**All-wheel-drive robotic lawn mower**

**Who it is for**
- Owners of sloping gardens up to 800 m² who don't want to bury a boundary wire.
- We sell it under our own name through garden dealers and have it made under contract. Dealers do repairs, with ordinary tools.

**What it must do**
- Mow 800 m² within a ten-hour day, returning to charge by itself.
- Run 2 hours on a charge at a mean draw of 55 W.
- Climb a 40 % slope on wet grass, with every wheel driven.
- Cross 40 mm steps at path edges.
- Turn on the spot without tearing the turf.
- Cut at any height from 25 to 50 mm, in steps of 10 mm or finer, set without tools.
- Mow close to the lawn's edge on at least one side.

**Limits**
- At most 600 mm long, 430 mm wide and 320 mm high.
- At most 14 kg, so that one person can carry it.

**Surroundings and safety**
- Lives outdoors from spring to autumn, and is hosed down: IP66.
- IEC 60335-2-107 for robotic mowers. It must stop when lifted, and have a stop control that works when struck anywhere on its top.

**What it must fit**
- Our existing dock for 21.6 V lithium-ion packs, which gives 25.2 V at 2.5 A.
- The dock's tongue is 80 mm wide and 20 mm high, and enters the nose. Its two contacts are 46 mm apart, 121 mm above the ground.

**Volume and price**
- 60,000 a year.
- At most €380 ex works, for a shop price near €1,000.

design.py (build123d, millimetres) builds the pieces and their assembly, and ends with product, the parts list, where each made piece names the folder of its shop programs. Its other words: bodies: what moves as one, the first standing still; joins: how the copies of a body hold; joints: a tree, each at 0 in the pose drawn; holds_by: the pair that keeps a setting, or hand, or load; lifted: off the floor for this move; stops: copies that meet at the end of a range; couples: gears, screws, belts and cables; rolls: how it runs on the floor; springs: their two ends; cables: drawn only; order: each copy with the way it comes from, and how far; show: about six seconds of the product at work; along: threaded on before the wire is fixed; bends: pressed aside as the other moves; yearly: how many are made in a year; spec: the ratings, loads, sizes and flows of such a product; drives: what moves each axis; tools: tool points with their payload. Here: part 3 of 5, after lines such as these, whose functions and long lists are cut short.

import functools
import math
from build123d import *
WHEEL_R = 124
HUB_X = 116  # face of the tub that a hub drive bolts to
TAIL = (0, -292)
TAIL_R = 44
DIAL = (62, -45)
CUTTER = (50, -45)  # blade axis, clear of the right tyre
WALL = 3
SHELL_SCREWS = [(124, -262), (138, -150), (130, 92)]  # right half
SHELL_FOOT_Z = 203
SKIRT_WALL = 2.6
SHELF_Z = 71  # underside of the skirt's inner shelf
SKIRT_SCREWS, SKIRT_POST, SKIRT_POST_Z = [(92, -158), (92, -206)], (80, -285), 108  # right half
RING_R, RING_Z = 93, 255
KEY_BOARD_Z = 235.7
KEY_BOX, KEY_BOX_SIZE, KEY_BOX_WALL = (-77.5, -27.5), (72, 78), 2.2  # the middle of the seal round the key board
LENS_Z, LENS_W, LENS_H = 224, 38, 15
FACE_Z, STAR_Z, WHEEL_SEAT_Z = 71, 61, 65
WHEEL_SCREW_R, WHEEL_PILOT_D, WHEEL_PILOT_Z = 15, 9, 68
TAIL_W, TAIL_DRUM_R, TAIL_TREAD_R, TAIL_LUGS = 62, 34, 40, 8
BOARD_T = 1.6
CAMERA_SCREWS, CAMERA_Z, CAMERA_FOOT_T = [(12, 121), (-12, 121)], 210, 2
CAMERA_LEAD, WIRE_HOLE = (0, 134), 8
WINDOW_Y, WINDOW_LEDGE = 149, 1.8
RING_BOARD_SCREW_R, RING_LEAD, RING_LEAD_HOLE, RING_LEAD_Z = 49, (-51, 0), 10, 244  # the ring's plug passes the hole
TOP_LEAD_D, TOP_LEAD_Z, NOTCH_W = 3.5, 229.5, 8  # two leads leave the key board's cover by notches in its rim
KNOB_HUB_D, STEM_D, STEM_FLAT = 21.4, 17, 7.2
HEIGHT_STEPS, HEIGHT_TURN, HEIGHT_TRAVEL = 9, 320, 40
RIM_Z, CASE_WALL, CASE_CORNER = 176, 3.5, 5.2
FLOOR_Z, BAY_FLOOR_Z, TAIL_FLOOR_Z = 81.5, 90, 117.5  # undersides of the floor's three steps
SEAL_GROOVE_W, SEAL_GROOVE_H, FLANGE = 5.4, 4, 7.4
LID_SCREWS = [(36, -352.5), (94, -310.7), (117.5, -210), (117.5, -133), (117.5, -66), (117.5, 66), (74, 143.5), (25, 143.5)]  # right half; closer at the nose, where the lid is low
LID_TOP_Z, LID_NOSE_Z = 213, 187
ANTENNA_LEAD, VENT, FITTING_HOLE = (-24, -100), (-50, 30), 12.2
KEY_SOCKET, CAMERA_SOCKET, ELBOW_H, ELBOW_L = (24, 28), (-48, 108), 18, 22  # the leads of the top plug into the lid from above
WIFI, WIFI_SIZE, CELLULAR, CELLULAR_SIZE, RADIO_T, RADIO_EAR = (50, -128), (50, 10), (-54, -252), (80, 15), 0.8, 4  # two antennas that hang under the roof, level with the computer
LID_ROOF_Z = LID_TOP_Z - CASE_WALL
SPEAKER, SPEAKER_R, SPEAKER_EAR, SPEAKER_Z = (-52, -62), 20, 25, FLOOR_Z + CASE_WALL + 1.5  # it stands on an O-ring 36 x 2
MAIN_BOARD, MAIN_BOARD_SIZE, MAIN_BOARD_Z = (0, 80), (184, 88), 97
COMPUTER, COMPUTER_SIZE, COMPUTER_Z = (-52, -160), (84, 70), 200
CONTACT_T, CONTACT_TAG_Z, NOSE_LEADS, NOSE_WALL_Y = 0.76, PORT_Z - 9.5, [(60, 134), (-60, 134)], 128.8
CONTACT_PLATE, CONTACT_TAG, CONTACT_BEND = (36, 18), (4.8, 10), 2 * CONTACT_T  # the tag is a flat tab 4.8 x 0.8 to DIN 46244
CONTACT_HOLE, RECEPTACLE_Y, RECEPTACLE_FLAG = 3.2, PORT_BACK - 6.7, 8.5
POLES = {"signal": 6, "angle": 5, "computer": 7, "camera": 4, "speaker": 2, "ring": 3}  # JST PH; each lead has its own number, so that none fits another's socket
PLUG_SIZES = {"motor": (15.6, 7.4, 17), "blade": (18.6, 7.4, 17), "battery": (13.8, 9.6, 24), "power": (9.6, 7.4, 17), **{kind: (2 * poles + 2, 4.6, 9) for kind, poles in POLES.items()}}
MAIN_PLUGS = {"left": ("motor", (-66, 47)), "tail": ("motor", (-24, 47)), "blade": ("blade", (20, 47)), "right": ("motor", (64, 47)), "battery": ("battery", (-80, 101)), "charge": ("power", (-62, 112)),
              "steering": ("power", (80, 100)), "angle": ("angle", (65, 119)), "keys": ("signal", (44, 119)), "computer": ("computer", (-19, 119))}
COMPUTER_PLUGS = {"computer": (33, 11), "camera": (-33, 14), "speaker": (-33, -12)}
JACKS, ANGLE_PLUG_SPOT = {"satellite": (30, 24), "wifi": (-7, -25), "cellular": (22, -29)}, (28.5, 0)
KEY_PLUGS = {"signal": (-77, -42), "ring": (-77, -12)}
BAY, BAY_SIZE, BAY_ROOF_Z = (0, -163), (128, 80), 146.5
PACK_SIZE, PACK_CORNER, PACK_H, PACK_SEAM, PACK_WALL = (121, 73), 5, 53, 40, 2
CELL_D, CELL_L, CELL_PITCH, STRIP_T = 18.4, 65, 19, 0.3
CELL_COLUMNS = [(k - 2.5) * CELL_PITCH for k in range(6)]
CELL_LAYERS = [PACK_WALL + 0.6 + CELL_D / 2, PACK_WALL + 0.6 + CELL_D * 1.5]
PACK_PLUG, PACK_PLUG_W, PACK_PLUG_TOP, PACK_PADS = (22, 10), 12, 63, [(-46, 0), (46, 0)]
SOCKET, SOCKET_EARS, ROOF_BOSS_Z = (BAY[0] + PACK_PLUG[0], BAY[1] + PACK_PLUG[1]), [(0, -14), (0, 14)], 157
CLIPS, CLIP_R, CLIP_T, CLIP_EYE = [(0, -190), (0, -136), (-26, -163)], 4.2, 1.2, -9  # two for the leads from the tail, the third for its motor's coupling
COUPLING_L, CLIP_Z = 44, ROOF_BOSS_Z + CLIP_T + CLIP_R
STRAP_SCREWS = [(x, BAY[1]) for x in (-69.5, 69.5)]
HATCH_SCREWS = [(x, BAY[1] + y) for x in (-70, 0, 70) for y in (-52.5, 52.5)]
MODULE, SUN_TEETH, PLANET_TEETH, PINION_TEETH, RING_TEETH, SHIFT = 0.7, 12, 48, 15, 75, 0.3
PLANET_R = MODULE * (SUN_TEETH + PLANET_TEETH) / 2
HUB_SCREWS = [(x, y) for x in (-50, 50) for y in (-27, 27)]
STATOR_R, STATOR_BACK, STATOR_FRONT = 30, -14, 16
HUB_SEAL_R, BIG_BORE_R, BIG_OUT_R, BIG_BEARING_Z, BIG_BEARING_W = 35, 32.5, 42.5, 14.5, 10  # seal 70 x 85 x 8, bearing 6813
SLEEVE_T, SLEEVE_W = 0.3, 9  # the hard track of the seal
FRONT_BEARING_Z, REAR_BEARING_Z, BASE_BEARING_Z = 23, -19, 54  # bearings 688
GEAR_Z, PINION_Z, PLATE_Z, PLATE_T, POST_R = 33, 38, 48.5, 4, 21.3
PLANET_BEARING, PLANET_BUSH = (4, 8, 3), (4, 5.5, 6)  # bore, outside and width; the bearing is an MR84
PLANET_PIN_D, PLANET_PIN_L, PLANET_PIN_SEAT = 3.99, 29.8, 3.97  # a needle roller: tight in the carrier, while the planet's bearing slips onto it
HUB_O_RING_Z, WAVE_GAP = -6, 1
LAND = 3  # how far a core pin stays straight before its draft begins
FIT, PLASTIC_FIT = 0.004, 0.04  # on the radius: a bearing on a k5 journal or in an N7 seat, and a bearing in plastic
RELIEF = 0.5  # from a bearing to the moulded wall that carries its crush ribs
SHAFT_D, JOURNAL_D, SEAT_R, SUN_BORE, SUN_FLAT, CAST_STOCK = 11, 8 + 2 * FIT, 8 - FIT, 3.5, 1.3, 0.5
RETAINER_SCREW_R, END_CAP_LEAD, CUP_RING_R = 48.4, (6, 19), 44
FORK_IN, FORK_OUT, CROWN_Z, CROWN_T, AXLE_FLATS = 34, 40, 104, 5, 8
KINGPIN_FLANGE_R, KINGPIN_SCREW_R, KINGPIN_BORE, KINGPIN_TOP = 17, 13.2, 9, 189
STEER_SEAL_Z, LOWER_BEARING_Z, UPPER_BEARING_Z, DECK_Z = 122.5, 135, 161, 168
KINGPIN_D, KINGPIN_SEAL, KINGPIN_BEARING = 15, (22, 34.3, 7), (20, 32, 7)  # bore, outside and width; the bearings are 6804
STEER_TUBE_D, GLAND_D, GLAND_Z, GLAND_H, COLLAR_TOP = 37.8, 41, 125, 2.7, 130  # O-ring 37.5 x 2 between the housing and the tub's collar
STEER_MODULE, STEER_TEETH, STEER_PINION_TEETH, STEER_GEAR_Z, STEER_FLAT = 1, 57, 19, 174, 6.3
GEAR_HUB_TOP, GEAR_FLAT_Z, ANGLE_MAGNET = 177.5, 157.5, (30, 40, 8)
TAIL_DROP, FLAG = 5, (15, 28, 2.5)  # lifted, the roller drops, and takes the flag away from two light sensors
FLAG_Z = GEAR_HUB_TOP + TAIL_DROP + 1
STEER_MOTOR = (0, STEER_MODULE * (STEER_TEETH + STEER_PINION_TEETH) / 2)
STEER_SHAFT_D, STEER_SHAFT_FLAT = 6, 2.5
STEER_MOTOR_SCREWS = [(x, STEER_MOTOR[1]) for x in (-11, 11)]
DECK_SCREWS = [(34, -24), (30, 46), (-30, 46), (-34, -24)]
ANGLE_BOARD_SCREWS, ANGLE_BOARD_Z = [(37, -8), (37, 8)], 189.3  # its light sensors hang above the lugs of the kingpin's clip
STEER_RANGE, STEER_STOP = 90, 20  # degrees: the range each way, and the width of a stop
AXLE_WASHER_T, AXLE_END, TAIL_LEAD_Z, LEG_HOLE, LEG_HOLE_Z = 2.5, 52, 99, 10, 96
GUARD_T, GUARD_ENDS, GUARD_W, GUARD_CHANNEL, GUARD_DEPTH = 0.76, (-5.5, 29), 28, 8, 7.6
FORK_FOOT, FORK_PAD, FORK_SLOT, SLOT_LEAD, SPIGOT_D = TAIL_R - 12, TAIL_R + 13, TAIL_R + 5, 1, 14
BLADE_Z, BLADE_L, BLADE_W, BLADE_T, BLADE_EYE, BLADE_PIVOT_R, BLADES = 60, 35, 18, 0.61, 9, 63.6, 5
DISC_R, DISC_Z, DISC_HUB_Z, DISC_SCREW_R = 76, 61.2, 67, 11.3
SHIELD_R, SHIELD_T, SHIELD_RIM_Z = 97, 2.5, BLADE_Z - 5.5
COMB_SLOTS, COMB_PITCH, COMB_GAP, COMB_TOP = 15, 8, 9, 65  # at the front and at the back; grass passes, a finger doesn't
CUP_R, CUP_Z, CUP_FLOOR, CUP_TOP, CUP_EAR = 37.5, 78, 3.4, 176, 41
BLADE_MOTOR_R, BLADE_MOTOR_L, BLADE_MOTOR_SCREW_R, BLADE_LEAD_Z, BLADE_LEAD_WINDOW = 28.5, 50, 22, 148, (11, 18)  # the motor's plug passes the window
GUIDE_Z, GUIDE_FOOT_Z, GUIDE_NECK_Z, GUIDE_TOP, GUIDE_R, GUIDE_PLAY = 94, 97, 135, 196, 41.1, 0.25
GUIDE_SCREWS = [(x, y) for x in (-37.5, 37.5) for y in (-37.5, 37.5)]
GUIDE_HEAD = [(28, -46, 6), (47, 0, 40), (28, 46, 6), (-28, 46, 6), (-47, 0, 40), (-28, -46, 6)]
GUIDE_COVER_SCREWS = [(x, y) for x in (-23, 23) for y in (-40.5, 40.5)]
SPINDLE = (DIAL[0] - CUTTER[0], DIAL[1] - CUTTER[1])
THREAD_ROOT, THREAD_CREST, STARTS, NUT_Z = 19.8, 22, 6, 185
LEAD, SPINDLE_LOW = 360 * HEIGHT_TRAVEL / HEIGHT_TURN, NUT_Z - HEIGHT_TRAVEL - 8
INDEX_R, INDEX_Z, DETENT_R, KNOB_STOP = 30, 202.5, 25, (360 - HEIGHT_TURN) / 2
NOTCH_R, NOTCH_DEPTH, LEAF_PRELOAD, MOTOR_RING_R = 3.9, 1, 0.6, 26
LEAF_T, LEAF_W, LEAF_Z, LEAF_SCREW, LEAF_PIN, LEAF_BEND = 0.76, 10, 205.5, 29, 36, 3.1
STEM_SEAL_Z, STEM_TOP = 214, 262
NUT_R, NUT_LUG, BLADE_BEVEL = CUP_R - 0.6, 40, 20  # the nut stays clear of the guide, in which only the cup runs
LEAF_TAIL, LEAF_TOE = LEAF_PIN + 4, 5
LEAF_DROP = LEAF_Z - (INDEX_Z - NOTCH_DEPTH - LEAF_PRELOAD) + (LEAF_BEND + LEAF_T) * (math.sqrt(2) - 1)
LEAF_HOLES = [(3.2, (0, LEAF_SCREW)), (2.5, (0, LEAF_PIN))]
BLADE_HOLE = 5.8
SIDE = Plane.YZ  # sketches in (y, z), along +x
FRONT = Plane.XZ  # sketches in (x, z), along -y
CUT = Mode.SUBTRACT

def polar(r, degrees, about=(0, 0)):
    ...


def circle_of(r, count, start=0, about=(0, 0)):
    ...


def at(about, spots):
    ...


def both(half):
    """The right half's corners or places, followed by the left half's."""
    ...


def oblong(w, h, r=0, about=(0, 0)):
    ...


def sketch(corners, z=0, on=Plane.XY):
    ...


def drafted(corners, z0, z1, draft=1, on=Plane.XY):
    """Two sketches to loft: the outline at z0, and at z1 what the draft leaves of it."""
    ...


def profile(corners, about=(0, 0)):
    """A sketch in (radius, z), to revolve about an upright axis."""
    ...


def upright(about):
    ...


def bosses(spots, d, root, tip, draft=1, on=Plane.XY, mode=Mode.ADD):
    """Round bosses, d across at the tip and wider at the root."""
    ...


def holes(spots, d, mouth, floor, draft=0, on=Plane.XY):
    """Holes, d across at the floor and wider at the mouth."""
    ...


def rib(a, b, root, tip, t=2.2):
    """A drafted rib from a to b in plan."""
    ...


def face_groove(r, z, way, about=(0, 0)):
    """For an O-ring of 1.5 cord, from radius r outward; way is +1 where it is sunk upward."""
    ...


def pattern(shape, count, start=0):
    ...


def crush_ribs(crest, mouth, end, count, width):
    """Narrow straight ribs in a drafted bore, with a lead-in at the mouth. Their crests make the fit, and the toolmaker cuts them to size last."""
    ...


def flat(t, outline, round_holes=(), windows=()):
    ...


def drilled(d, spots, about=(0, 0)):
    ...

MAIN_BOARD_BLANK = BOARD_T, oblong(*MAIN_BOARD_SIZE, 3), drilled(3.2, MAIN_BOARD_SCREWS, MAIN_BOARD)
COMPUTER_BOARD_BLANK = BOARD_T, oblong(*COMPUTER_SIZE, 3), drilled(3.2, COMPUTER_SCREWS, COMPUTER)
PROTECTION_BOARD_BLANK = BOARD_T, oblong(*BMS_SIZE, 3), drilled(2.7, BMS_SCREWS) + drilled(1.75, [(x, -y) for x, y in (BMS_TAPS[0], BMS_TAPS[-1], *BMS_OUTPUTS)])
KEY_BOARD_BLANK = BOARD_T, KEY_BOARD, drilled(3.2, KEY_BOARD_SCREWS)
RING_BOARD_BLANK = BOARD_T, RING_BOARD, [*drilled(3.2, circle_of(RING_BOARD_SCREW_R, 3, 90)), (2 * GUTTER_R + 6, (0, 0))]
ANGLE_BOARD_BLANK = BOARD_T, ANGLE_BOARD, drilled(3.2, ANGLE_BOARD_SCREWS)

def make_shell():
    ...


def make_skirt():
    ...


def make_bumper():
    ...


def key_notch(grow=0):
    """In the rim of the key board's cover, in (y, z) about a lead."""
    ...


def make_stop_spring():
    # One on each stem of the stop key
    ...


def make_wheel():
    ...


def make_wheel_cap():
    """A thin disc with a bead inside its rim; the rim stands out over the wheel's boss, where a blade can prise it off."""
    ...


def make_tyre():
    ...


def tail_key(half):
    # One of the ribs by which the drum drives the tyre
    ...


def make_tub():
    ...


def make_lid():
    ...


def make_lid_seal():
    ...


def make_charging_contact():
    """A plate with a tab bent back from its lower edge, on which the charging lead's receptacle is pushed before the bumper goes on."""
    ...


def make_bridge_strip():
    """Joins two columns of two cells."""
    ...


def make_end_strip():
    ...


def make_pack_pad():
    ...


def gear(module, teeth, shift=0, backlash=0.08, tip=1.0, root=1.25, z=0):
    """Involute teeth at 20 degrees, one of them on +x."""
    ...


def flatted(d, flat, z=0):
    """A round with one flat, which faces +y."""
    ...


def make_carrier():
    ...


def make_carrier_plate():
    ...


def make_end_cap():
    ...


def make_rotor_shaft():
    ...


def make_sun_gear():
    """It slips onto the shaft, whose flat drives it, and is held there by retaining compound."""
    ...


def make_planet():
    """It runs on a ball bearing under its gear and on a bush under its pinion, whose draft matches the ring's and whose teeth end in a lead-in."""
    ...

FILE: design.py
@functools.cache
def make_ring_gear_cup():
    """One core forms the teeth and both seats. The teeth are in mesh before the crush ribs of the large seat grip its bearing."""
    mouth, seat, base, ring_z = BIG_BEARING_Z, BIG_BEARING_Z + BIG_BEARING_W, STAR_Z - WALL, PINION_Z + 0.5
    pilot, tip = WHEEL_PILOT_D / 2, WHEEL_PILOT_Z
    big = [(BIG_OUT_R + RELIEF + 0.15, mouth), (BIG_OUT_R + RELIEF, seat), (40.6, seat)]
    small = [(8.1 + RELIEF, BASE_BEARING_Z), (8 + RELIEF, BASE_BEARING_Z + 5), (6.4, BASE_BEARING_Z + 5)]
    with BuildPart() as cup:
        revolve(profile([(47.2, mouth), (47.1, mouth + WALL), (45.5, mouth + WALL + 0.4), (45.3, seat + 2), (43.6, seat + 4), (43.1, base, 3), (0, base), (0, base - WALL), (25.7, base - WALL), (25.9, ring_z),
                         (29.7, ring_z), (30, base - WALL), (40.1, base - WALL), *big[::-1]]), Axis.Z)
        loft([gear(MODULE, RING_TEETH, SHIFT, -0.22, 1.35, 0.9, ring_z), gear(MODULE, RING_TEETH, SHIFT, 0.01, 1.19, 1.06, PLATE_Z + 0.5)], ruled=True, mode=CUT)  # the teeth have draft
        add(pattern(rib((29, 0), (41.6, 0), base - 2, ring_z + 2), 6))
        bosses(circle_of(RETAINER_SCREW_R, 6), 6.8, mouth, seat + 1)
        holes(circle_of(RETAINER_SCREW_R, 6), 2.2, mouth, seat - 1, 0.7)
        face_groove(CUP_RING_R, mouth, 1)
        add(crush_ribs(BIG_OUT_R - PLASTIC_FIT, mouth + 2, seat, 24, 3))
        # Boss of the small bearing, with the wheel's pilot on it, and five for the inserts that take the wheel's screws
        revolve(profile([(0, BASE_BEARING_Z), (11.1, BASE_BEARING_Z), (11.3, base - 1), (11.1, BASE_BEARING_Z + 8.5), (pilot + 0.05, BASE_BEARING_Z + 8.5, 1), (pilot, tip - 1), (pilot - 0.7, tip), (0, tip)]), Axis.Z)
        bosses(circle_of(WHEEL_SCREW_R, 5), 9.8, base - 1, WHEEL_SEAT_Z)
        holes(circle_of(WHEEL_SCREW_R, 5), 5, WHEEL_SEAT_Z, WHEEL_SEAT_Z - 8.5)
        revolve(profile([(0, BASE_BEARING_Z), *small, (6.3, BASE_BEARING_Z + 6), (pilot - 2.3, BASE_BEARING_Z + 6), (pilot - 2.5, tip - 2.5), (0, tip - 2.5)]), Axis.Z, mode=CUT)
        add(crush_ribs(8 - PLASTIC_FIT, BASE_BEARING_Z, BASE_BEARING_Z + 5, 6, 2))
    return cup.part


def make_bearing_retainer():
    top = BIG_BEARING_Z
    with BuildPart() as retainer:
        revolve(profile([(BIG_OUT_R + 0.3, top - 9.5), (BIG_OUT_R + 2.4, top - 9.5), (BIG_OUT_R + 2.6, top - WALL), (51.9, top - WALL), (52, top), (40, top), (40, top - 1.5), (BIG_OUT_R - 0.2, top - 1.5), (BIG_OUT_R - 0.2, top - 8.5)]), Axis.Z)
        holes(circle_of(RETAINER_SCREW_R, 6), 3.3, top, top - WALL)
    return retainer.part


# ---- Tail
FORK_SIDE = both([(11, FORK_FOOT, 6), (13.2, FORK_PAD), (19.5, CROWN_Z + CROWN_T)])


def fork_body(stock=0):
    """The fork as machined, or with stock on the pads of its legs as it is cast."""
    top, low, pad = CROWN_Z + CROWN_T, FORK_FOOT, FORK_PAD
    step = [] if stock else [(FORK_OUT, pad), (FORK_IN, pad)]
    with BuildPart(mode=Mode.PRIVATE) as fork:
        half = [(FORK_OUT - 1.7, top, 7), (FORK_OUT + CAST_STOCK, pad), *step[:1], (FORK_OUT + stock * 0.2, low), (FORK_IN - stock * 0.2, low), *step[1:], (FORK_IN - CAST_STOCK, pad), (FORK_IN - 1.7, CROWN_Z, 3)]
        extrude(sketch([*half, *((-c[0], *c[1:]) for c in reversed(half))], -30, FRONT), 60)
        extrude(sketch(FORK_SIDE, -60, SIDE), 120, mode=Mode.INTERSECT)
    return fork.part


@functools.cache
def make_fork():
    half = AXLE_FLATS / 2 + 0.05
    with BuildPart() as fork:
        add(fork_body())
        extrude(sketch(both([(half + 2 * SLOT_LEAD, FORK_FOOT - SLOT_LEAD), (half, FORK_FOOT + SLOT_LEAD), (half, FORK_SLOT)]), -60, SIDE), 120, mode=CUT)
        holes([(0, 0)], SPIGOT_D, CROWN_Z + CROWN_T, CROWN_Z)
        holes(circle_of(KINGPIN_SCREW_R, 4, 45), 3.4, CROWN_Z + CROWN_T, CROWN_Z)
        holes([(0, LEG_HOLE_Z)], LEG_HOLE, FORK_OUT + 1, FORK_IN - 3, on=SIDE)  # the motor's lead passes with its plug
    return fork.part


GUARD_SCREWS = [polar(KINGPIN_SCREW_R, a) for a in (45, -45)]


def make_lead_guard():
    # A channel under the fork's crown, between the motor's lead and the tyre
    t, half, (start, end) = GUARD_T, GUARD_CHANNEL / 2, GUARD_ENDS
    top, under = [(GUARD_W / 2, t), (half, t, 2 * t), (half, t - GUARD_DEPTH, t)], [(half + t, -GUARD_DEPTH, 2 * t), (half + t, 0, t), (GUARD_W / 2, 0)]
    with BuildPart() as guard:
        extrude(sketch([*both(top), *both(under[::-1])[::-1]], start, SIDE), end - start)
        holes(GUARD_SCREWS, 3.4, t, 0)
    return guard.part


# The kingpin's two ends, each from its tip inward, and its grooves for two rings DIN 471-15
KINGPIN_FOOT, KINGPIN_FLANGE, TRACK_R = CROWN_Z + CROWN_T, 6, KINGPIN_SEAL[0] / 2
KINGPIN_STEM = [(KINGPIN_D / 2 - 0.5, KINGPIN_TOP), (KINGPIN_D / 2 - 0.02, KINGPIN_TOP - 0.5), (KINGPIN_D / 2 - 0.02, LOWER_BEARING_Z), (TRACK_R - 0.3, LOWER_BEARING_Z), (TRACK_R, LOWER_BEARING_Z - 0.8), (TRACK_R, KINGPIN_FOOT + KINGPIN_FLANGE),
                (KINGPIN_FLANGE_R, KINGPIN_FOOT + KINGPIN_FLANGE), (KINGPIN_FLANGE_R, KINGPIN_FOOT)]
KINGPIN_SPIGOT = [(SPIGOT_D / 2 - 0.5, KINGPIN_FOOT - 4), (SPIGOT_D / 2 - 0.03, KINGPIN_FOOT - 3.5), (SPIGOT_D / 2 - 0.03, KINGPIN_FOOT)]
KINGPIN_GROOVE, KINGPIN_GROOVES, KINGPIN_FLAT_Z, KINGPIN_MOUTH = (7.15, 1.1), (FLAG_Z - 1, FLAG_Z + FLAG[2]), GEAR_FLAT_Z - 1, 0.8


def make_kingpin():
    bore, c, low, (floor, w) = KINGPIN_BORE / 2, KINGPIN_MOUTH, KINGPIN_SPIGOT[0][1], KINGPIN_GROOVE
    with BuildPart() as pin:
        revolve(profile([*KINGPIN_SPIGOT, *KINGPIN_STEM[::-1], (bore + c, KINGPIN_TOP), (bore, KINGPIN_TOP - c), (bore, low + c), (bore + c, low)]), Axis.Z)
        for z in KINGPIN_GROOVES:
            revolve(profile([(floor, z), (9, z), (9, z + w), (floor, z + w)]), Axis.Z, mode=CUT)
        extrude(sketch(oblong(16, 4, 0, (0, STEER_FLAT + 2)), KINGPIN_FLAT_Z), KINGPIN_TOP - KINGPIN_FLAT_Z, mode=CUT)
        holes(circle_of(KINGPIN_SCREW_R, 4, 45), 3, KINGPIN_FOOT + KINGPIN_FLANGE, KINGPIN_FOOT)
    return pin.part


def steering_stop(middle, root, tip):
    """A block of the housing, or the lug of the gear that meets it."""
    corners = [polar(r, middle + way * STEER_STOP / 2) for r, way in ((21, -1), (25, -1), (25, 1), (21, 1))]
    loft(drafted(corners, root, tip), ruled=True)


# The housing's seats for the seal and two bearings, each from its mouth inward
KINGPIN_SEAT_R, SEAL_SEAT_R, LOWER_SHOULDER = KINGPIN_BEARING[1] / 2, KINGPIN_SEAL[1] / 2 - 0.15, LOWER_BEARING_Z + KINGPIN_BEARING[2]
LOWER_SEAT = [(SEAL_SEAT_R + 0.3, STEER_SEAL_Z), (SEAL_SEAT_R + 0.06, STEER_SEAL_Z + 0.7), (SEAL_SEAT_R - 0.13, LOWER_BEARING_Z), (KINGPIN_SEAT_R + RELIEF + 0.12, LOWER_BEARING_Z), (KINGPIN_SEAT_R + RELIEF, LOWER_SHOULDER), (14.8, LOWER_SHOULDER)]
UPPER_SEAT = [(KINGPIN_SEAT_R + RELIEF + 0.12, DECK_Z), (KINGPIN_SEAT_R + RELIEF, UPPER_BEARING_Z), (15.05, UPPER_BEARING_Z)]


def make_steering_housing():
    # Carries the kingpin, the steering motor and the angle board
    deck, tube_r = DECK_Z - WALL, STEER_TUBE_D / 2
    with BuildPart() as housing:
        loft(drafted(both([(42, -31, 7), (44, 12, 30), (36, 54, 7)]), DECK_Z, deck), ruled=True)
        revolve(profile([(0, STEER_SEAL_Z), (tube_r, STEER_SEAL_Z), (tube_r + 0.45, deck, 1.5), (tube_r + 3, deck), (tube_r + 3, deck + 1), (0, deck + 1)]), Axis.Z)
        # Gussets tie the tube to the deck, four of them toward its screws; their feet keep the O-ring in its gland
        for way, reach in [*((math.degrees(math.atan2(y, x)), math.hypot(x, y) - 7) for x, y in DECK_SCREWS), (11, 32), (169, 32), (270, 29)]:
            side = [(17, GLAND_Z + GLAND_H), (GLAND_D / 2 - 0.3, GLAND_Z + GLAND_H), (GLAND_D / 2 - 0.2, COLLAR_TOP + 1), (reach, deck), (reach, deck + 1), (17, deck + 1)]
            add((rib((16, 0), (reach + 1, 0), deck + 1, GLAND_Z, 2.7) & Solid.extrude(sketch(side, -3, FRONT), (0, -6, 0))).rotate(Axis.Z, way))
        revolve(profile([(0, STEER_SEAL_Z), *LOWER_SEAT, *UPPER_SEAT[::-1], (0, DECK_Z)]), Axis.Z, mode=CUT)
        for mouth, shoulder in ((LOWER_BEARING_Z, LOWER_SHOULDER), (DECK_Z, UPPER_BEARING_Z)):
            add(crush_ribs(KINGPIN_SEAT_R - PLASTIC_FIT, mouth, shoulder, 12, 2.5))
        holes(DECK_SCREWS, 4.4, DECK_Z, deck)
        holes([STEER_MOTOR], 12.2, DECK_Z, deck)
        holes(STEER_MOTOR_SCREWS, 3.4, DECK_Z, deck)
        bosses(ANGLE_BOARD_SCREWS, 6, DECK_Z - 1, ANGLE_BOARD_Z)
        holes(ANGLE_BOARD_SCREWS, 2.15, ANGLE_BOARD_Z, ANGLE_BOARD_Z - 9, 0.7)
        holes(ANGLE_BOARD_SCREWS, 3, deck, ANGLE_BOARD_Z - 11, 1)
        # Stops 5 degrees past the steering's range
        for way in (1, -1):
            steering_stop(-90 + way * (STEER_RANGE + 5 + STEER_STOP), DECK_Z - 1, STEER_GEAR_Z - 1)
    return housing.part


GEAR_HUB_R, GEAR_HUB_FOOT, GEAR_BORE_R = KINGPIN_BEARING[0] / 2 + PLASTIC_FIT, LOWER_BEARING_Z + 0.5, KINGPIN_D / 2 + 0.08


@functools.cache
def make_steering_gear():
    # Its long hub is pressed into both bearings on six crush ribs, which lie clear of the tool's seam; the kingpin slides in it, and is turned by the flat there; its lug meets the housing's stops
    z, top, foot, step, magnet, r = STEER_GEAR_Z, GEAR_HUB_TOP, GEAR_HUB_FOOT, GEAR_FLAT_Z, ANGLE_MAGNET[1] / 2 + 0.1, GEAR_HUB_R
    hub = [(r - 0.3, foot), (r, foot + 0.8), (r, LOWER_SHOULDER + 0.5), (r - 0.2, LOWER_SHOULDER + 1.5), (r - 0.2, UPPER_BEARING_Z - 1.5), (r, UPPER_BEARING_Z - 0.5), (r, DECK_Z)]
    with BuildPart() as wheel:
        extrude(gear(STEER_MODULE, STEER_TEETH, 0, 0.15, z=z).rotate(Axis.Z, 90 + 180 / STEER_TEETH), 8)
        revolve(profile([(0, z + 3), (magnet, z + 3), (magnet, z + 3.8), (24.6, z + 3.8), (24.8, z + 8), (0, z + 8)]), Axis.Z, mode=CUT)
        revolve(profile([(0, foot), (r - RELIEF, foot), (r - RELIEF, DECK_Z), (11, DECK_Z), (11.1, z, 1.5), (14, z), (14, z + 1), (10, z + 1), (10, top), (0, top)]), Axis.Z)
        crests = Solid.revolve(profile([(0, foot), *hub, (0, DECK_Z)]), 360, Axis.Z)
        for x, width in ((0, 2.5), (-7.5, 1.6), (7.5, 1.6)):
            add(crests & Solid.extrude(sketch(oblong(width, 3 * r, 0, (x, 0)), foot), (0, 0, DECK_Z - foot)))
        steering_stop(-90, z + 1, DECK_Z + 1)
        revolve(profile([(0, foot), (GEAR_BORE_R + 0.45, foot), (GEAR_BORE_R + 0.2, foot + 0.6), (GEAR_BORE_R, step - LAND), (GEAR_BORE_R, step), (0, step)]), Axis.Z, mode=CUT)
        loft([flatted(KINGPIN_D + 2 * play, STEER_FLAT + play, end) for play, end in ((0.08, step), (0.08, step + LAND), (0.28, top))], ruled=True, mode=CUT)
    return wheel.part


def make_steering_pinion():
    # It slips onto the motor's shaft, whose flat drives it, and is held there by retaining compound
    with BuildPart() as pinion:
        extrude(gear(STEER_MODULE, STEER_PINION_TEETH, z=STEER_GEAR_Z - 1).rotate(Axis.Z, -90), 10)
        extrude(flatted(STEER_SHAFT_D + 0.05, STEER_SHAFT_FLAT + 0.025, STEER_GEAR_Z - 1), 10, dir=(0, 0, 1), mode=CUT)
    return pinion.part


# ---- Cutter
BLADE_BLANK = oblong(BLADE_L, BLADE_W, 1, (BLADE_L / 2 - BLADE_EYE, 0))


def make_blade():
    """Both long edges are bevelled on top."""
    bevel = BLADE_T / math.tan(math.radians(BLADE_BEVEL))
    with BuildPart() as blade:
        extrude(sketch(BLADE_BLANK), BLADE_T)
        for side in (1, -1):
            extrude(sketch([(side * BLADE_W / 2, 0), (side * BLADE_W / 2, 2 * BLADE_T), (side * (BLADE_W / 2 - 2 * bevel), 2 * BLADE_T)], -20, SIDE), 60, mode=CUT)
        holes([(0, 0)], BLADE_HOLE, BLADE_T, 0)
    return blade.part


def make_blade_disc():
    z, hub, pivots = DISC_Z, DISC_HUB_Z, circle_of(BLADE_PIVOT_R, BLADES)
    with BuildPart() as disc:
        revolve(profile([(7.1, hub - WALL), (22, hub - WALL, 20), (48, z, 20), (DISC_R, z), (DISC_R - 0.2, z + 6), (DISC_R - 2.6, z + 6), (DISC_R - 2.8, z + WALL), (48, z + WALL, 20), (22, hub, 20), (7.1, hub)]), Axis.Z)
        add(pattern(rib((22, 0), (74, 0), z + 2, hub + 0.5) - Solid.revolve(profile([(0, z), (44, z), (22, hub - 1.5), (0, hub - 1.5)]), 360, Axis.Z), BLADES))
        bosses(pivots, 10, z + 1, z + 9)
        holes(pivots, 5, z, z + 7)
        holes(circle_of(DISC_SCREW_R, 3, 30), 4.5, hub, hub - WALL)
    return disc.part


# The disc hub's two ends, each from its tip inward
DISC_HUB_R, DISC_HUB_T, DISC_HUB_BORE = 15.5, 7, 8.02
DISC_HUB_SPIGOT = [(6.6, DISC_HUB_Z - 2.5), (7, DISC_HUB_Z - 2.1), (7, DISC_HUB_Z), (DISC_HUB_R, DISC_HUB_Z), (DISC_HUB_R, DISC_HUB_Z + DISC_HUB_T)]
DISC_HUB_NECK = [(6.6, CUP_Z + 1), (7, CUP_Z + 0.6), (7, DISC_HUB_Z + DISC_HUB_T)]


def make_disc_hub():
    z = DISC_HUB_Z
    with BuildPart() as hub:
        revolve(profile([(DISC_HUB_BORE / 2, DISC_HUB_SPIGOT[0][1]), *DISC_HUB_SPIGOT, *DISC_HUB_NECK[::-1], (DISC_HUB_BORE / 2, DISC_HUB_NECK[0][1])]), Axis.Z)
        holes(circle_of(DISC_SCREW_R, 3, 30), 4, z + DISC_HUB_T, z)
        holes([(0, z + DISC_HUB_T / 2)], 4, -16, 0, on=FRONT)
    return hub.part


def comb_slots():
    slot = Solid.make_loft([f.outer_wire() for f in drafted(oblong(10, COMB_GAP, 0, (SHIELD_R - 1, 0)), SHIELD_RIM_Z, COMB_TOP, 4)], True)
    return [slot.rotate(Axis.Z, middle + COMB_PITCH * (k - (COMB_SLOTS - 1) / 2)) for middle in (90, 270) for k in range(COMB_SLOTS)]


def make_blade_shield():
    """Its rim reaches below the blades all round: closed at the sides, and a comb at the front and the back. Its sunk middle clears the stub of the cup's gate."""
    top, t, rim = CUP_Z, SHIELD_T, SHIELD_RIM_Z
    with BuildPart() as shield:
        revolve(profile([(8, top - 0.7), (17.5, top - 0.7), (18.5, top), (70, top, 20), (SHIELD_R - 0.5, 68, 4), (SHIELD_R, rim), (SHIELD_R - 3.4, rim), (SHIELD_R - 3.7, 66.2, 1), (69.5, top - t, 17.5), (8, top - t)]), Axis.Z)
        add(comb_slots(), mode=CUT)
        holes(circle_of(BLADE_MOTOR_SCREW_R, 4, 45), 4.5, top, top - t)
    return shield.part


# The cup's wall: the wiper runs on its seamless, drafted foot, and the guide on its straight head
CUP_EAR_Z, CUP_BAND_Z, CUP_GATE = CUP_TOP - 12, GUIDE_NECK_Z, (0, 15)
CUP_WALL = [(CUP_R - 1.5, CUP_Z), (CUP_R - 0.5, CUP_Z + 2), (CUP_R, CUP_BAND_Z), (CUP_R, CUP_TOP)]


def lead_window():
    return Solid.make_loft([f.outer_wire() for f in drafted(oblong(*BLADE_LEAD_WINDOW, 3, (0, BLADE_LEAD_Z)), 4.5 - CUP_R, -100, -1, SIDE)], True)


def make_motor_cup():
    floor, ears = CUP_Z + CUP_FLOOR, [(CUP_EAR, 0), (-CUP_EAR, 0)]
    with BuildPart() as cup:
        revolve(profile([(12.6, CUP_Z), *CUP_WALL, (CUP_R - 2.4, CUP_TOP), (CUP_R - 3.3, floor, 1.5), (12.6, floor)]), Axis.Z)
        # Ears that take the nut's screws and run in the guide's slots
        bosses(ears, 7.6, CUP_TOP, CUP_EAR_Z, 0)
        for x, _ in ears:
            extrude(sketch(oblong(4, 4.4, 0, (x * 0.93, 0)), CUP_EAR_Z), CUP_TOP - CUP_EAR_Z)
        holes(ears, 2.8, CUP_TOP, CUP_TOP - 10.8)
        holes(circle_of(BLADE_MOTOR_SCREW_R, 4, 45), 4.5, floor, CUP_Z, 0.5)
        face_groove(MOTOR_RING_R - 0.1, floor, -1)
        add(lead_window(), mode=CUT)
    return cup.part


def helical(section, start, end, z):
    """A section in (radius, height) wound right-handed on the lead from one angle to another; z is its height at 0 degrees."""
    angles = [start + (end - start) * k / 6 for k in range(7)]
    return Solid.make_loft([Wire.make_polygon([(*polar(r, a), z + h + LEAD * a / 360) for r, h in section]) for a in angles])


def flank(r):
    """Half the thickness of the spindle's thread at a radius."""
    return 0.75 + (THREAD_CREST - r) * math.tan(math.radians(40))


@functools.cache
def make_height_nut():
    pitch, bore, ears = LEAD / STARTS, THREAD_CREST + 0.3, [(CUP_EAR, 0), (-CUP_EAR, 0)]
    tooth = [(r, way * (pitch / 2 - flank(r) - 0.2)) for r, way in ((THREAD_ROOT + 0.3, -1), (bore + 0.5, -1), (bore + 0.5, 1), (THREAD_ROOT + 0.3, 1))]
    with BuildPart() as nut:
        bosses([(0, 0)], 2 * NUT_R, CUP_TOP, CUP_TOP + WALL)
        for x, _ in ears:
            extrude(sketch(oblong(11.6, 7.6, 3.7, (x - math.copysign(2, x), 0)), CUP_TOP), WALL)
        bosses([SPINDLE], 2 * bore + 4, CUP_TOP + 1, GUIDE_TOP, 0.8)
        revolve(profile([(0, CUP_TOP), (bore + 0.15, CUP_TOP), (bore, NUT_Z), (bore + 0.15, GUIDE_TOP), (0, GUIDE_TOP)], SPINDLE), upright(SPINDLE), mode=CUT)
        add([s.moved(Location(SPINDLE)) for s in pattern(helical(tooth, -NUT_LUG / 2, NUT_LUG / 2, NUT_Z), STARTS)])
        holes(ears, 3.9, CUP_TOP + WALL, CUP_TOP)
    return nut.part


def knob_stop(inner, outer, high, middle):
    """The spindle's lug, or the block on the guide's cover that it meets at both ends of its turn."""
    seat = GUIDE_TOP + WALL
    return Solid.revolve(profile([(inner, seat), (outer, seat), (outer, seat + high), (inner, seat + high)]), KNOB_STOP, Axis.Z).rotate(Axis.Z, middle - KNOB_STOP / 2)


@functools.cache
def make_height_spindle():
    """A six-start thread, left off along the tool's parting."""
    pitch, low, seat = LEAD / STARTS, SPINDLE_LOW, GUIDE_TOP + WALL
    ridge = [(r, way * flank(r)) for r, way in ((THREAD_ROOT - 0.5, -1), (THREAD_CREST, -1), (THREAD_CREST, 1), (THREAD_ROOT - 0.5, 1))]
    with BuildPart() as thread:
        add([helical(ridge, 20, 160, NUT_Z + pitch * (k + 0.5)) for k in range(-9, 1)])
        extrude(sketch(both([(17.6, 0), (16.4, 30)]), low), GUIDE_TOP - 3 - low, mode=Mode.INTERSECT)
    with BuildPart() as spindle:
        r, stem = THREAD_ROOT, STEM_D / 2
        revolve(profile([(r - 1.6, low - 1), (r - 0.5, low - 1), (r, low - 0.5), (r, GUIDE_TOP - 2.5), (THREAD_CREST + 0.05, GUIDE_TOP - 0.2), (THREAD_CREST + 0.05, seat), (INDEX_R, seat), (INDEX_R, INDEX_Z), (11.5, INDEX_Z), (11.5, INDEX_Z + 2.5),
                         (stem, INDEX_Z + 2.5), (stem, STEM_SEAL_Z - 1.35), (stem - 1.4, STEM_SEAL_Z - 1.35), (stem - 1.4, STEM_SEAL_Z + 1.35), (stem, STEM_SEAL_Z + 1.35), (stem, STEM_TOP - 1), (stem - 1, STEM_TOP), (0, STEM_TOP),
                         (0, STEM_TOP - 2.5), (4.7, STEM_TOP - 2.5), (5.3, INDEX_Z + 1), (8, seat + 0.5), (r - 2.3, seat + 0.5)]), Axis.Z)
        add(pattern(thread.part, 2))
        extrude(sketch(oblong(20, 4, 0, (0, STEM_FLAT + 2)), RING_Z - 5), 20, mode=CUT)
        add(knob_stop(INDEX_R - 1, INDEX_R + 4, 2, 180))
        # A notch for each height
        notch = Solid.make_cylinder(NOTCH_R, LEAF_W + 2, Plane((DETENT_R - LEAF_W / 2 - 1, 0, INDEX_Z + NOTCH_R - NOTCH_DEPTH), z_dir=(1, 0, 0)))
        add(pattern(notch, HEIGHT_STEPS, 180), mode=CUT)
    return spindle.part


def guide_waist():
    """The room between the guide's two flanges, which thin toward each side."""
    foot, head = GUIDE_FOOT_Z + 3.35, GUIDE_TOP - 4.5
    return Solid.extrude(sketch(both([(0, foot), (80, foot - 0.8), (80, head + 0.8), (0, head)]), -80, FRONT), (0, -160, 0))


def guide_slots():
    """For the cup's ears: the right one is the lower stop, the left one lets the motor's lead out too."""
    ends = ((1, CUP_EAR_Z - HEIGHT_TRAVEL), (-1, GUIDE_FOOT_Z + 6))
    return [Solid.make_loft([f.outer_wire() for f in drafted(oblong(8, 100, 0, (0, end + 50)), 36 * side, 80 * side, -0.6, SIDE)], True) for side, end in ends]


def make_cutter_guide():
    """Its bore has the least draft, toward both ends from a neck in which the cup's head stands at every height; the slots guide the cup's ears."""
    r = CUP_R + GUIDE_PLAY
    bore = [(r + 1.2, GUIDE_TOP), (r + 0.8, GUIDE_TOP - 1), (r, GUIDE_NECK_Z), (r + 0.4, GUIDE_Z)]
    with BuildPart() as guide:
        bosses([(0, 0)], 2 * GUIDE_R, GUIDE_Z, GUIDE_TOP, 0)
        with BuildPart():
            loft(drafted(oblong(87, 87, 6), GUIDE_FOOT_Z + 3.6, GUIDE_FOOT_Z), ruled=True)
            loft(drafted(GUIDE_HEAD, GUIDE_TOP - 4.6, GUIDE_TOP), ruled=True)
            add(guide_waist(), mode=CUT)
        revolve(profile([(0, GUIDE_TOP), *bore, (0, GUIDE_Z)]), Axis.Z, mode=CUT)
        holes(GUIDE_SCREWS, 4.4, GUIDE_FOOT_Z + 4, GUIDE_FOOT_Z)
        holes(GUIDE_COVER_SCREWS, 4, GUIDE_TOP, GUIDE_TOP - 5)
        add(guide_slots(), mode=CUT)
    return guide.part


def make_guide_cover():
    leaf_x = SPINDLE[0] - DETENT_R
    with BuildPart() as cover:
        loft(drafted(GUIDE_HEAD, GUIDE_TOP, GUIDE_TOP + WALL), ruled=True)
        holes([SPINDLE], 2 * THREAD_CREST + 0.6, GUIDE_TOP + WALL, GUIDE_TOP)
        holes(GUIDE_COVER_SCREWS, 3.4, GUIDE_TOP + WALL, GUIDE_TOP)
        add(knob_stop(INDEX_R + 0.5, INDEX_R + 4.5, 2.2, 180 - KNOB_STOP).moved(Location(SPINDLE)))
        bosses([(leaf_x, LEAF_SCREW)], 6.4, GUIDE_TOP + 1, LEAF_Z)
        bosses([(leaf_x, LEAF_PIN)], 4, GUIDE_TOP + 1, LEAF_Z)
        bosses([(leaf_x, LEAF_PIN)], 2.3, LEAF_Z - 1, LEAF_Z + 1.5)
        holes([(leaf_x, LEAF_SCREW)], 2.2, LEAF_Z, GUIDE_TOP + 1.5, 0.6)
    return cover.part


def make_detent_spring():
    """A leaf along y with a V nose at y = 0, which is drawn into its notch by the preload."""
    t, r, drop, toe = LEAF_T, LEAF_BEND, LEAF_DROP, LEAF_TOE
    up, slope = t * math.sqrt(2), t * math.tan(math.radians(22.5))
    side = [(LEAF_TAIL, 0), (LEAF_TAIL, t), (drop - slope, t, r + t), (0, up - drop, r), (up / 2 - toe, toe + up / 2 - drop), (-toe, toe - drop), (0, -drop, r + t), (drop, 0, r)]
    with BuildPart() as leaf:
        extrude(sketch(side, -LEAF_W / 2, SIDE), LEAF_W)
        for d, spot in LEAF_HOLES:
            holes([spot], d, t, 0)
    return leaf.part


# ---- Bare boards
def make_main_board():
    return flat(*MAIN_BOARD_BLANK)


def make_computer_board():
    return flat(*COMPUTER_BOARD_BLANK)


def make_protection_board():
    return flat(*PROTECTION_BOARD_BLANK)


def make_key_board():
    return flat(*KEY_BOARD_BLANK)


def make_ring_board():
    return flat(*RING_BOARD_BLANK)


def make_angle_board():
    return flat(*ANGLE_BOARD_BLANK)


# ---- Bought parts
def tube(outer, inner, z0, z1):
    with BuildPart() as part:
        revolve(profile([(inner / 2, z0), (outer / 2, z0), (outer / 2, z1), (inner / 2, z1)]), Axis.Z)
    return part.part


def turned(corners):
    with BuildPart() as part:
        revolve(profile(corners), Axis.Z)
    return part.part


def rod(d, length):
    return turned([(0, 0), (d / 2, 0), (d / 2, length), (0, length)])


def hexagon(flats, z):
    return sketch(circle_of(flats / math.sqrt(3), 6), z)


@functools.cache
def tapping_screw(d, length):
    head, high = 1.9 * d, 0.83 * d
    with BuildPart() as screw:
        revolve(profile([(0, -length), (0.1 * d, -length), (d / 2, 0.8 * d - length), (d / 2, 0), (head / 2, 0), (head / 2, 0.58 * high), (0.33 * head, high), (0, high)]), Axis.Z)
        for w, h in ((d, 0.2 * d), (0.2 * d, d)):
            extrude(sketch(oblong(w, h), high), -0.54 * high, mode=CUT)
    return screw.part


@functools.cache
def socket_screw(d, length, button=False):
    head = [(0.95 * d, 0), (0.95 * d, 0.08 * d), (0.86 * d, 0.22 * d), (0.39 * d, 0.55 * d)] if button else [(0.75 * d + 0.5, 0), (0.75 * d + 0.5, 0.9 * d), (0.68 * d + 0.45, d)]
    with BuildPart() as screw:
        revolve(profile([(0, -length), (0.38 * d, -length), (d / 2, 0.12 * d - length), (d / 2, 0), *head, (0, head[-1][1])]), Axis.Z)
        extrude(hexagon(d / 2 + (0.5 if button else 1), head[-1][1]), -0.58 * head[-1][1], mode=CUT)
    return screw.part


def nut(d, flats, high):
    with BuildPart() as part:
        extrude(hexagon(flats, 0), high)
        holes([(0, 0)], d, high, 0)
    return part.part


def bearing(bore, outside, width):
    split, ball, middle = bore / 2 + 0.16 * (outside - bore), 0.1 * (outside - bore), width / 2
    race = lambda gap, play: [(split + gap, 0), (split + gap, middle - ball + gap - play), (split + ball + play, middle), (split + gap, middle + ball - gap + play), (split + gap, width)]
    return turned([(bore / 2, width), (bore / 2, 0), *race(0, 0)]), turned([(outside / 2, width), (outside / 2, 0), *race(0.2, 0.1)])


def o_ring(bore, cord):
    with BuildPart() as part:
        Torus((bore + cord) / 2, cord / 2)
    return part.part


def shaft_seal(bore, outside, width):
    r, big = bore / 2, outside / 2
    return turned([(r, 0), (big, 0), (big, width), (big - 1.6, width), (big - 1.6, 1.6), (r + 2, 1.6), (r + 2, width - 1.5), (r, width - 1.5), (r, width - 2.5), (r + 0.8, width - 3.5), (r + 0.8, 1.2), (r, 0.8)])

def retaining_ring(outer, inner, t, lug=0):
    with BuildPart() as part:
        add(tube(outer, inner, 0, t))
        if lug:
            add(tube(inner + 2 * lug, inner, 0, t) & Solid.extrude(sketch(oblong(2.5 + 2 * lug, outer, 0, (0, -outer / 2))), (0, 0, t)))
        extrude(sketch(oblong(2.5, outer / 2, 0, (0, -outer / 2))), t, mode=CUT)
    return part.part


def make_wave_washer():
    """Three waves, drawn 0.2 higher on each side than their gap."""
    t, rise = 0.25, WAVE_GAP + 0.4 - 0.25
    section = lambda a: Wire.make_polygon([(*polar(r, a), h + rise * (1 - math.cos(math.radians(3 * a))) / 2 - 0.2) for r, h in ((6, 0), (7.75, 0), (7.75, t), (6, t))])
    with BuildPart() as washer:
        add(pattern(Solid.make_loft([section(10 * k) for k in range(13)]), 3))
    return washer.part


def grommet(hole, bore):
    """Moulded on its lead, and pushed into a wall that lies from z = 0 to CASE_WALL."""
    r, t = hole / 2 + 0.3, CASE_WALL
    return turned([(bore / 2, -2), (r - 0.8, -2), (r + 0.5, -0.4), (r + 0.5, 0), (r, 0), (r, t), (r + 1.2, t), (r + 1.2, t + 1.5), (bore / 2, t + 1.5)])


def cable_seal(hole, bore):
    """Slit, laid round the lead and pushed along +z into a hole."""
    r = hole / 2
    return turned([(bore / 2, -2.5), (r + 1.5, -2.5), (r + 1.5, 0), (r + 0.5, 0), (r + 0.5, 9), (r - 0.5, 10), (bore / 2, 10)])


def make_notch_grommet():
    """Moulded on its lead, which runs along x, and slid down into a notch."""
    t = KEY_BOX_WALL
    with BuildPart() as part:
        extrude(sketch(key_notch(0.2), -t / 2, SIDE), t)
        for x in (t / 2, -t / 2 - 1.2):
            extrude(sketch(key_notch(1.2), x, SIDE), 1.2)
        holes([(0, 0)], TOP_LEAD_D, -t - 1, t + 1, on=SIDE)
    return part.part


def slab(w, h, high, r=0):
    with BuildPart() as part:
        extrude(sketch(oblong(w, h, r)), high)
    return part.part


def plug(kind):
    """A socket with its keyed plug in it."""
    w, h, high = PLUG_SIZES[kind]
    with BuildPart() as pair:
        extrude(sketch(oblong(w, h)), 0.6 * high)
        extrude(sketch(oblong(w - 1.6, h - 0.8)), high)
        extrude(sketch(oblong(3, 2, 0, (0, h / 2)), 0.3 * high), 0.6 * high)
    return pair.part


def make_lid_socket():
    """A panel socket, with the lead's angled plug in it; the lead leaves along -y."""
    with BuildPart() as pair:
        extrude(hexagon(17, 0), 2.5)
        revolve(profile([(0, -10), (6, -10), (6, 1), (5, 1), (5, ELBOW_H + 5, 2), (0, ELBOW_H + 5)]), Axis.Z)
        bosses([(0, ELBOW_H)], 7, 0, ELBOW_L, 1.5, FRONT)
    return pair.part


def make_receptacle():
    """A flag receptacle, pushed along +y onto a tab; its lead leaves along +x."""
    wide = CONTACT_TAG[0]
    with BuildPart() as flag:
        extrude(sketch([(-3.5, -3.5), (RECEPTACLE_FLAG, -3.5), (RECEPTACLE_FLAG, 1), (3.5, 1), (3.5, 3.5), (-3.5, 3.5)], -2), 4)
        extrude(sketch(oblong(wide, CONTACT_T - 0.04), -3.5, FRONT), 7, mode=CUT)
    return flag.part


def make_bay_socket():
    """It hangs through the bay's roof, and the pack's plug slides up into it."""
    w, low, top = PACK_PLUG_W, BAY_FLOOR_Z + PACK_H + 1, BAY_FLOOR_Z + PACK_PLUG_TOP
    with BuildPart() as socket:
        extrude(sketch(oblong(w + 4, w + 4, 1), low), ROOF_BOSS_Z + 5 - low)
        extrude(sketch(oblong(9, 2 * SOCKET_EARS[1][1] + 8, 3), ROOF_BOSS_Z), 2.4)
        loft([sketch(oblong(w + by, w + by), z) for by, z in ((2.4, low), (0.3, low + 2), (0.3, top + 1))], ruled=True, mode=CUT)
        holes(SOCKET_EARS, 3.6, ROOF_BOSS_Z + 3, ROOF_BOSS_Z)
    return socket.part


def make_cable_clip():
    r, t = CLIP_R, CLIP_T
    with BuildPart() as clip:
        bosses([(0, r + t)], 2 * (r + t), -4, 4, 0, FRONT)
        extrude(sketch(oblong(4 - CLIP_EYE, 8, 0, (CLIP_EYE / 2 - 2, 0))), 2 * t)
        holes([(0, r + t)], 2 * r, -4, 4, on=FRONT)
        holes([(CLIP_EYE, 0)], 3.3, 2 * t, 0)
    return clip.part


def make_tail_drum():
    """A lip at each end keeps the tyre on."""
    half, r = TAIL_W / 2, TAIL_DRUM_R
    end = [(r, half), (r + 0.8, half), (r, half + 1), (r - 3, half + 1), (r - 5, half - 1), (14, half - 1), (12, half + 1.5), (7.1, half + 1.5)]
    with BuildPart() as drum:
        revolve(profile([*((x, -z) for x, z in reversed(end)), *end]), Axis.Z)
        add(pattern(tail_key(half + 1), 4), mode=CUT)
    return drum.part


def make_tail_axle():
    """The lead leaves sideways from an elbow on its right end."""
    end = AXLE_END
    with BuildPart() as axle:
        revolve(profile([(0, -end), (5, -end), (5, -FORK_IN), (7, -FORK_IN), (7, FORK_IN), (5, FORK_IN), (5, end), (3.6, end), (3.6, end + 5.5, 1.5), (0, end + 5.5)]), Axis.Z)
        for side in (1, -1):
            for z in (FORK_IN, -end):
                extrude(sketch(oblong(12, 2, 0, (0, side * (AXLE_FLATS / 2 + 1))), z), end - FORK_IN, mode=CUT)
    return axle.part


def make_steering_motor():
    face = DECK_Z - WALL
    with BuildPart() as motor:
        revolve(profile([(0, face - 42), (13.8, face - 42), (13.8, face - 20), (15, face - 20), (15, face), (6, face), (6, face + 2.5), (3.05, face + 2.5), (3.05, face - 8), (0, face - 8)]), Axis.Z)
        holes([(x, 0) for x, _ in STEER_MOTOR_SCREWS], 3, face, face - 7)
    return motor.part


def make_steering_motor_shaft():
    with BuildPart() as shaft:
        bosses([(0, 0)], STEER_SHAFT_D, DECK_Z - WALL - 8, STEER_GEAR_Z + 9, 0)
        extrude(sketch(oblong(8, 2, 0, (0, STEER_SHAFT_FLAT + 1)), STEER_GEAR_Z - 1), 10, mode=CUT)
    return shaft.part


def make_blade_motor():
    face, r = CUP_Z + CUP_FLOOR, BLADE_MOTOR_R
    with BuildPart() as motor:
        revolve(profile([(5.05, face - 2), (12.5, face - 2), (12.5, face), (r, face), (r, face + 9), (r - 1, face + 9), (r - 1, face + BLADE_MOTOR_L - 9), (r, face + BLADE_MOTOR_L - 9), (r, face + BLADE_MOTOR_L, 3),
                         (0, face + BLADE_MOTOR_L), (0, face + 40), (5.05, face + 40)]), Axis.Z)
        holes(circle_of(BLADE_MOTOR_SCREW_R, 4, 45), 4, face, face + 8)
    return motor.part


def make_blade_motor_shaft():
    end = DISC_HUB_Z - 2
    with BuildPart() as shaft:
        revolve(profile([(2, end), (4, end), (4, CUP_Z + 1), (5, CUP_Z + 1), (5, CUP_Z + CUP_FLOOR + 40), (0, CUP_Z + CUP_FLOOR + 40), (0, end + 11), (2, end + 11)]), Axis.Z)
        extrude(sketch(oblong(8, 2, 0, (0, 4.5)), end), 11, mode=CUT)
    return shaft.part


def make_blade_screw():
    shoulder = DISC_Z - BLADE_Z
    with BuildPart() as screw:
        revolve(profile([(0, -shoulder - 6), (2, -shoulder - 6), (2, -shoulder), (2.75, -shoulder), (2.75, 0), (4.25, 0), (4.25, 2.4, 1), (0, 2.4)]), Axis.Z)
        extrude(sketch(oblong(9, 1.2), 2.4), -1.2, mode=CUT)
    return screw.part


def make_camera():
    low = CAMERA_Z - CAMERA_FOOT_T
    with BuildPart() as camera:
        extrude(sketch(oblong(30, 13, 1.5, (0, 137.5)), low), 27)
        extrude(sketch(oblong(32, 16, 3, (0, 125)), low), CAMERA_FOOT_T)
        bosses([(0, LENS_Z)], 11, -143, WINDOW_LEDGE + 0.5 - WINDOW_Y, 0, FRONT)
        holes(CAMERA_SCREWS, 3.3, CAMERA_Z, low)
    return camera.part


def make_speaker():
    with BuildPart() as speaker:
        revolve(profile([(SPEAKER_R - 3, 0), (SPEAKER_R, 0), (SPEAKER_R, 11), (11, 13), (11, 18), (0, 18), (0, 4), (SPEAKER_R - 3, 1.5)]), Axis.Z)
        extrude(sketch(oblong(9, 2 * SPEAKER_EAR + 9, 4), 9), 2)
        holes([(0, SPEAKER_EAR), (0, -SPEAKER_EAR)], 3.3, 11, 9)
    return speaker.part


def board_antenna(length, width):
    return flat(RADIO_T, oblong(length, width, 1), drilled(3.2, both([(length / 2 - RADIO_EAR, 0)])))


def make_vent():
    with BuildPart() as vent:
        extrude(hexagon(17, 0), 2.5)
        revolve(profile([(0, -10), (6, -10), (6, 1), (7.5, 1), (7.5, 6, 1.5), (0, 6)]), Axis.Z)
    return vent.part


# ---- Places
def down(spots, z, about=(0, 0)):
    """Upright at each spot: a screw goes in downward."""
    return [Location((x, y, z)) for x, y in at(about, spots)]


def up(spots, z, about=(0, 0)):
    return [Location((x, y, z), (180, 0, 0)) for x, y in at(about, spots)]


def forward(spots, y):
    """Facing the nose, at (x, z)."""
    return [Plane((x, y, z), x_dir=(-1, 0, 0), z_dir=(0, 1, 0)).location for x, z in spots]


def in_hubs(*places):
    return [hub * place for hub in HUBS for place in places]


def lift(z):
    return Location((0, 0, z))


HUBS = [Plane((side * HUB_X, 0, WHEEL_R), x_dir=(0, side, 0), z_dir=(side, 0, 0)).location for side in (-1, 1)]
PLANETS = [Rot(0, 0, 120 * k) * Pos(PLANET_R, 0, 0) for k in range(3)]
BLADE_PLACES = [Pos(*CUTTER, BLADE_Z) * Rot(0, 0, 360 * k / BLADES) * Pos(BLADE_PIVOT_R, 0, 0) for k in range(BLADES)]
ROLLER = Location((*TAIL, TAIL_R), (0, 90, 0))
STEERING, CUTTING, KNOB, PACK = Pos(*TAIL, 0), Pos(*CUTTER, 0), Pos(*DIAL, 0), Pos(*BAY, BAY_FLOOR_Z)
CELLS = [PACK * Location((x, way * CELL_L / 2, z), (90 * way, 0, 0)) for x, way in zip(CELL_COLUMNS, (-1, 1) * 3) for z in CELL_LAYERS]
BRIDGES = [(1, 0.5), (1, 2.5), (1, 4.5), (-1, 1.5), (-1, 3.5)]  # (end of the cells, column)
STRIPS = [PACK * Location((CELL_COLUMNS[0] + column * CELL_PITCH, end * CELL_L / 2, sum(CELL_LAYERS) / 2), (-90 * end, 0, 0)) for end, column in [*BRIDGES, (-1, 0), (-1, 5)]]
MAIN_TOP, COMPUTER_FACE = MAIN_BOARD_Z + BOARD_T, COMPUTER_Z - BOARD_T
RING_PLUG, ANGLE_PLUG = at(DIAL, [RING_LEAD])[0], at(TAIL, [ANGLE_PLUG_SPOT])[0]
LEAF_X = DIAL[0] - DETENT_R

if __name__ == "__main__":
    wheel, tyre, cap, carrier, carrier_plate, end_cap = make_wheel(), make_tyre(), make_wheel_cap(), make_carrier(), make_carrier_plate(), make_end_cap()
    rotor_shaft, sun, planet, ring_cup, retainer, contact, blade = make_rotor_shaft(), make_sun_gear(), make_planet(), make_ring_gear_cup(), make_bearing_retainer(), make_charging_contact(), make_blade()
    bridge_strip, end_strip, pack_pad, blade_screw, cable_clip = make_bridge_strip(), make_end_strip(), make_pack_pad(), make_blade_screw(), make_cable_clip()
    small, tiny, steer, big = bearing(8, 16, 5), bearing(*PLANET_BEARING), bearing(*KINGPIN_BEARING), bearing(2 * BIG_BORE_R, 2 * BIG_OUT_R, BIG_BEARING_W)
    stator, rotor = tube(2 * STATOR_R - 0.04, 33, STATOR_BACK, STATOR_FRONT), tube(32, SHAFT_D - 0.03, STATOR_BACK + 4, STATOR_FRONT - 4)
    hub_seal, hub_o_ring, outer_clip, wave_washer = shaft_seal(2 * HUB_SEAL_R, 2 * BIG_OUT_R, 8), o_ring(63, 2), retaining_ring(70, 62, 2.5), make_wave_washer()
    sleeve, bush = tube(2 * HUB_SEAL_R, 2 * (HUB_SEAL_R - SLEEVE_T), 0, SLEEVE_W), tube(PLANET_BUSH[1], PLANET_BUSH[0] + 0.04, -PLANET_BUSH[2], 0)
    planet_pin = turned([(0, 0), (1.6, 0), (PLANET_PIN_D / 2, 0.4), (PLANET_PIN_D / 2, PLANET_PIN_L - 0.4), (1.6, PLANET_PIN_L), (0, PLANET_PIN_L)])
    cell = turned([(0, 0), (8.8, 0), (9.2, 0.5), (9.2, 63.3), (8.8, 63.8), (3.3, 63.8), (3.3, CELL_L), (0, CELL_L)])
    insert_4, insert_4_short, insert_3, insert_3_short = tube(5, 4, -8, 0), tube(5, 4, -6, 0), tube(4, 3, -6, 0), tube(4, 3, -4, 0)
    small_grommet, stop_spring, stop_washer, lid_socket, receptacle = grommet(WIRE_HOLE, 2.5), make_stop_spring(), tube(12, 4.3, 0, 1), make_lid_socket(), make_receptacle()
    lid_sockets, fitting_nut = [Location((*KEY_SOCKET, LID_TOP_Z)), Location((*CAMERA_SOCKET, LID_NOSE_Z), (0, 0, -90))], nut(12, 18, 6)
    axle_nut, axle_washer, plugs = nut(10, 16, 8.4), tube(16.6, 10.7, 0, AXLE_WASHER_T), {kind: plug(kind) for kind in PLUG_SIZES}
    case_screw, small_screw = tapping_screw(3.9, 13), tapping_screw(2.9, 9.5)
    on_main = lambda kind: down([spot for k, spot in MAIN_PLUGS.values() if k == kind], MAIN_TOP)
    light_plugs = {kind: on_main(kind) for kind in POLES}
    for kind, place in [*((kind, up([spot], COMPUTER_FACE, COMPUTER)[0] * Rot(0, 0, 90)) for kind, spot in COMPUTER_PLUGS.items()), *zip(KEY_PLUGS, up(KEY_PLUGS.values(), KEY_BOARD_Z)), ("angle", Pos(*ANGLE_PLUG, ANGLE_BOARD_Z + BOARD_T))]:
        light_plugs[kind].append(place)
    notch_grommet = make_notch_grommet()
    axle_ends = [ROLLER * Rot(turn, 0, 0) for turn in (0, 180)]
    assembly = Compound(children=[
        # Chassis
        Location() * make_tub(),  # Tub-1
        Location() * make_lid(),  # Lid-1
        lift(RIM_Z - SEAL_GROOVE_H) * make_lid_seal(),  # Lid seal-1
        *[p * case_screw for p in down(both(LID_SCREWS), RIM_Z + CASE_WALL)],  # Lid screw
        *[p * insert_4 for p in in_hubs(*down(HUB_SCREWS, 0))],  # Mount insert
        *[p * insert_3 for p in up(HATCH_SCREWS + STRAP_SCREWS, BAY_FLOOR_Z)],  # Bay insert
        lid_sockets[0] * lid_socket,  # Lid socket-1
        lid_sockets[1] * lid_socket,  # Camera socket-1
        *[p * lift(-CASE_WALL - 6) * fitting_nut for p in lid_sockets],  # Lid socket nut
        Pos(*ANTENNA_LEAD, LID_ROOF_Z) * small_grommet,  # Antenna grommet-1
        *[p * small_grommet for p in forward(NOSE_LEADS, NOSE_WALL_Y)],  # Nose grommet
        Pos(*VENT, LID_TOP_Z) * make_vent(),  # Vent-1
        Pos(*VENT, LID_ROOF_Z - 6) * fitting_nut,  # Vent nut-1
        Pos(*SPEAKER, SPEAKER_Z) * make_speaker(),  # Speaker-1
        Pos(*SPEAKER, (FLOOR_Z + CASE_WALL + SPEAKER_Z) / 2) * o_ring(36, 2),  # Speaker ring-1
        *[p * small_screw for p in down([(0, SPEAKER_EAR), (0, -SPEAKER_EAR)], SPEAKER_Z + 11, SPEAKER)],  # Speaker screw
        *[p * cable_clip for p in down(CLIPS, ROOF_BOSS_Z)],  # Cable clip
        *[p * small_screw for p in down(CLIPS, ROOF_BOSS_Z + 2 * CLIP_T, (CLIP_EYE, 0))],  # Clip screw
        forward([(CLIPS[2][0], CLIP_Z)], CLIPS[2][1] - COUPLING_L / 2)[0] * rod(2 * CLIP_R, COUPLING_L),  # Tail coupling-1
        # Covers and controls
        Location() * make_shell(),  # Shell-1
        *[p * case_screw for p in up(both(SHELL_SCREWS), SHELL_FOOT_Z - CASE_WALL)],  # Shell screw
        Location() * make_skirt(),  # Skirt-1
        *[p * case_screw for p in up(both(SKIRT_SCREWS), SHELF_Z) + up(both([SKIRT_POST]), SKIRT_POST_Z - SKIRT_WALL)],  # Skirt screw
        Location() * make_bumper(),  # Bumper-1
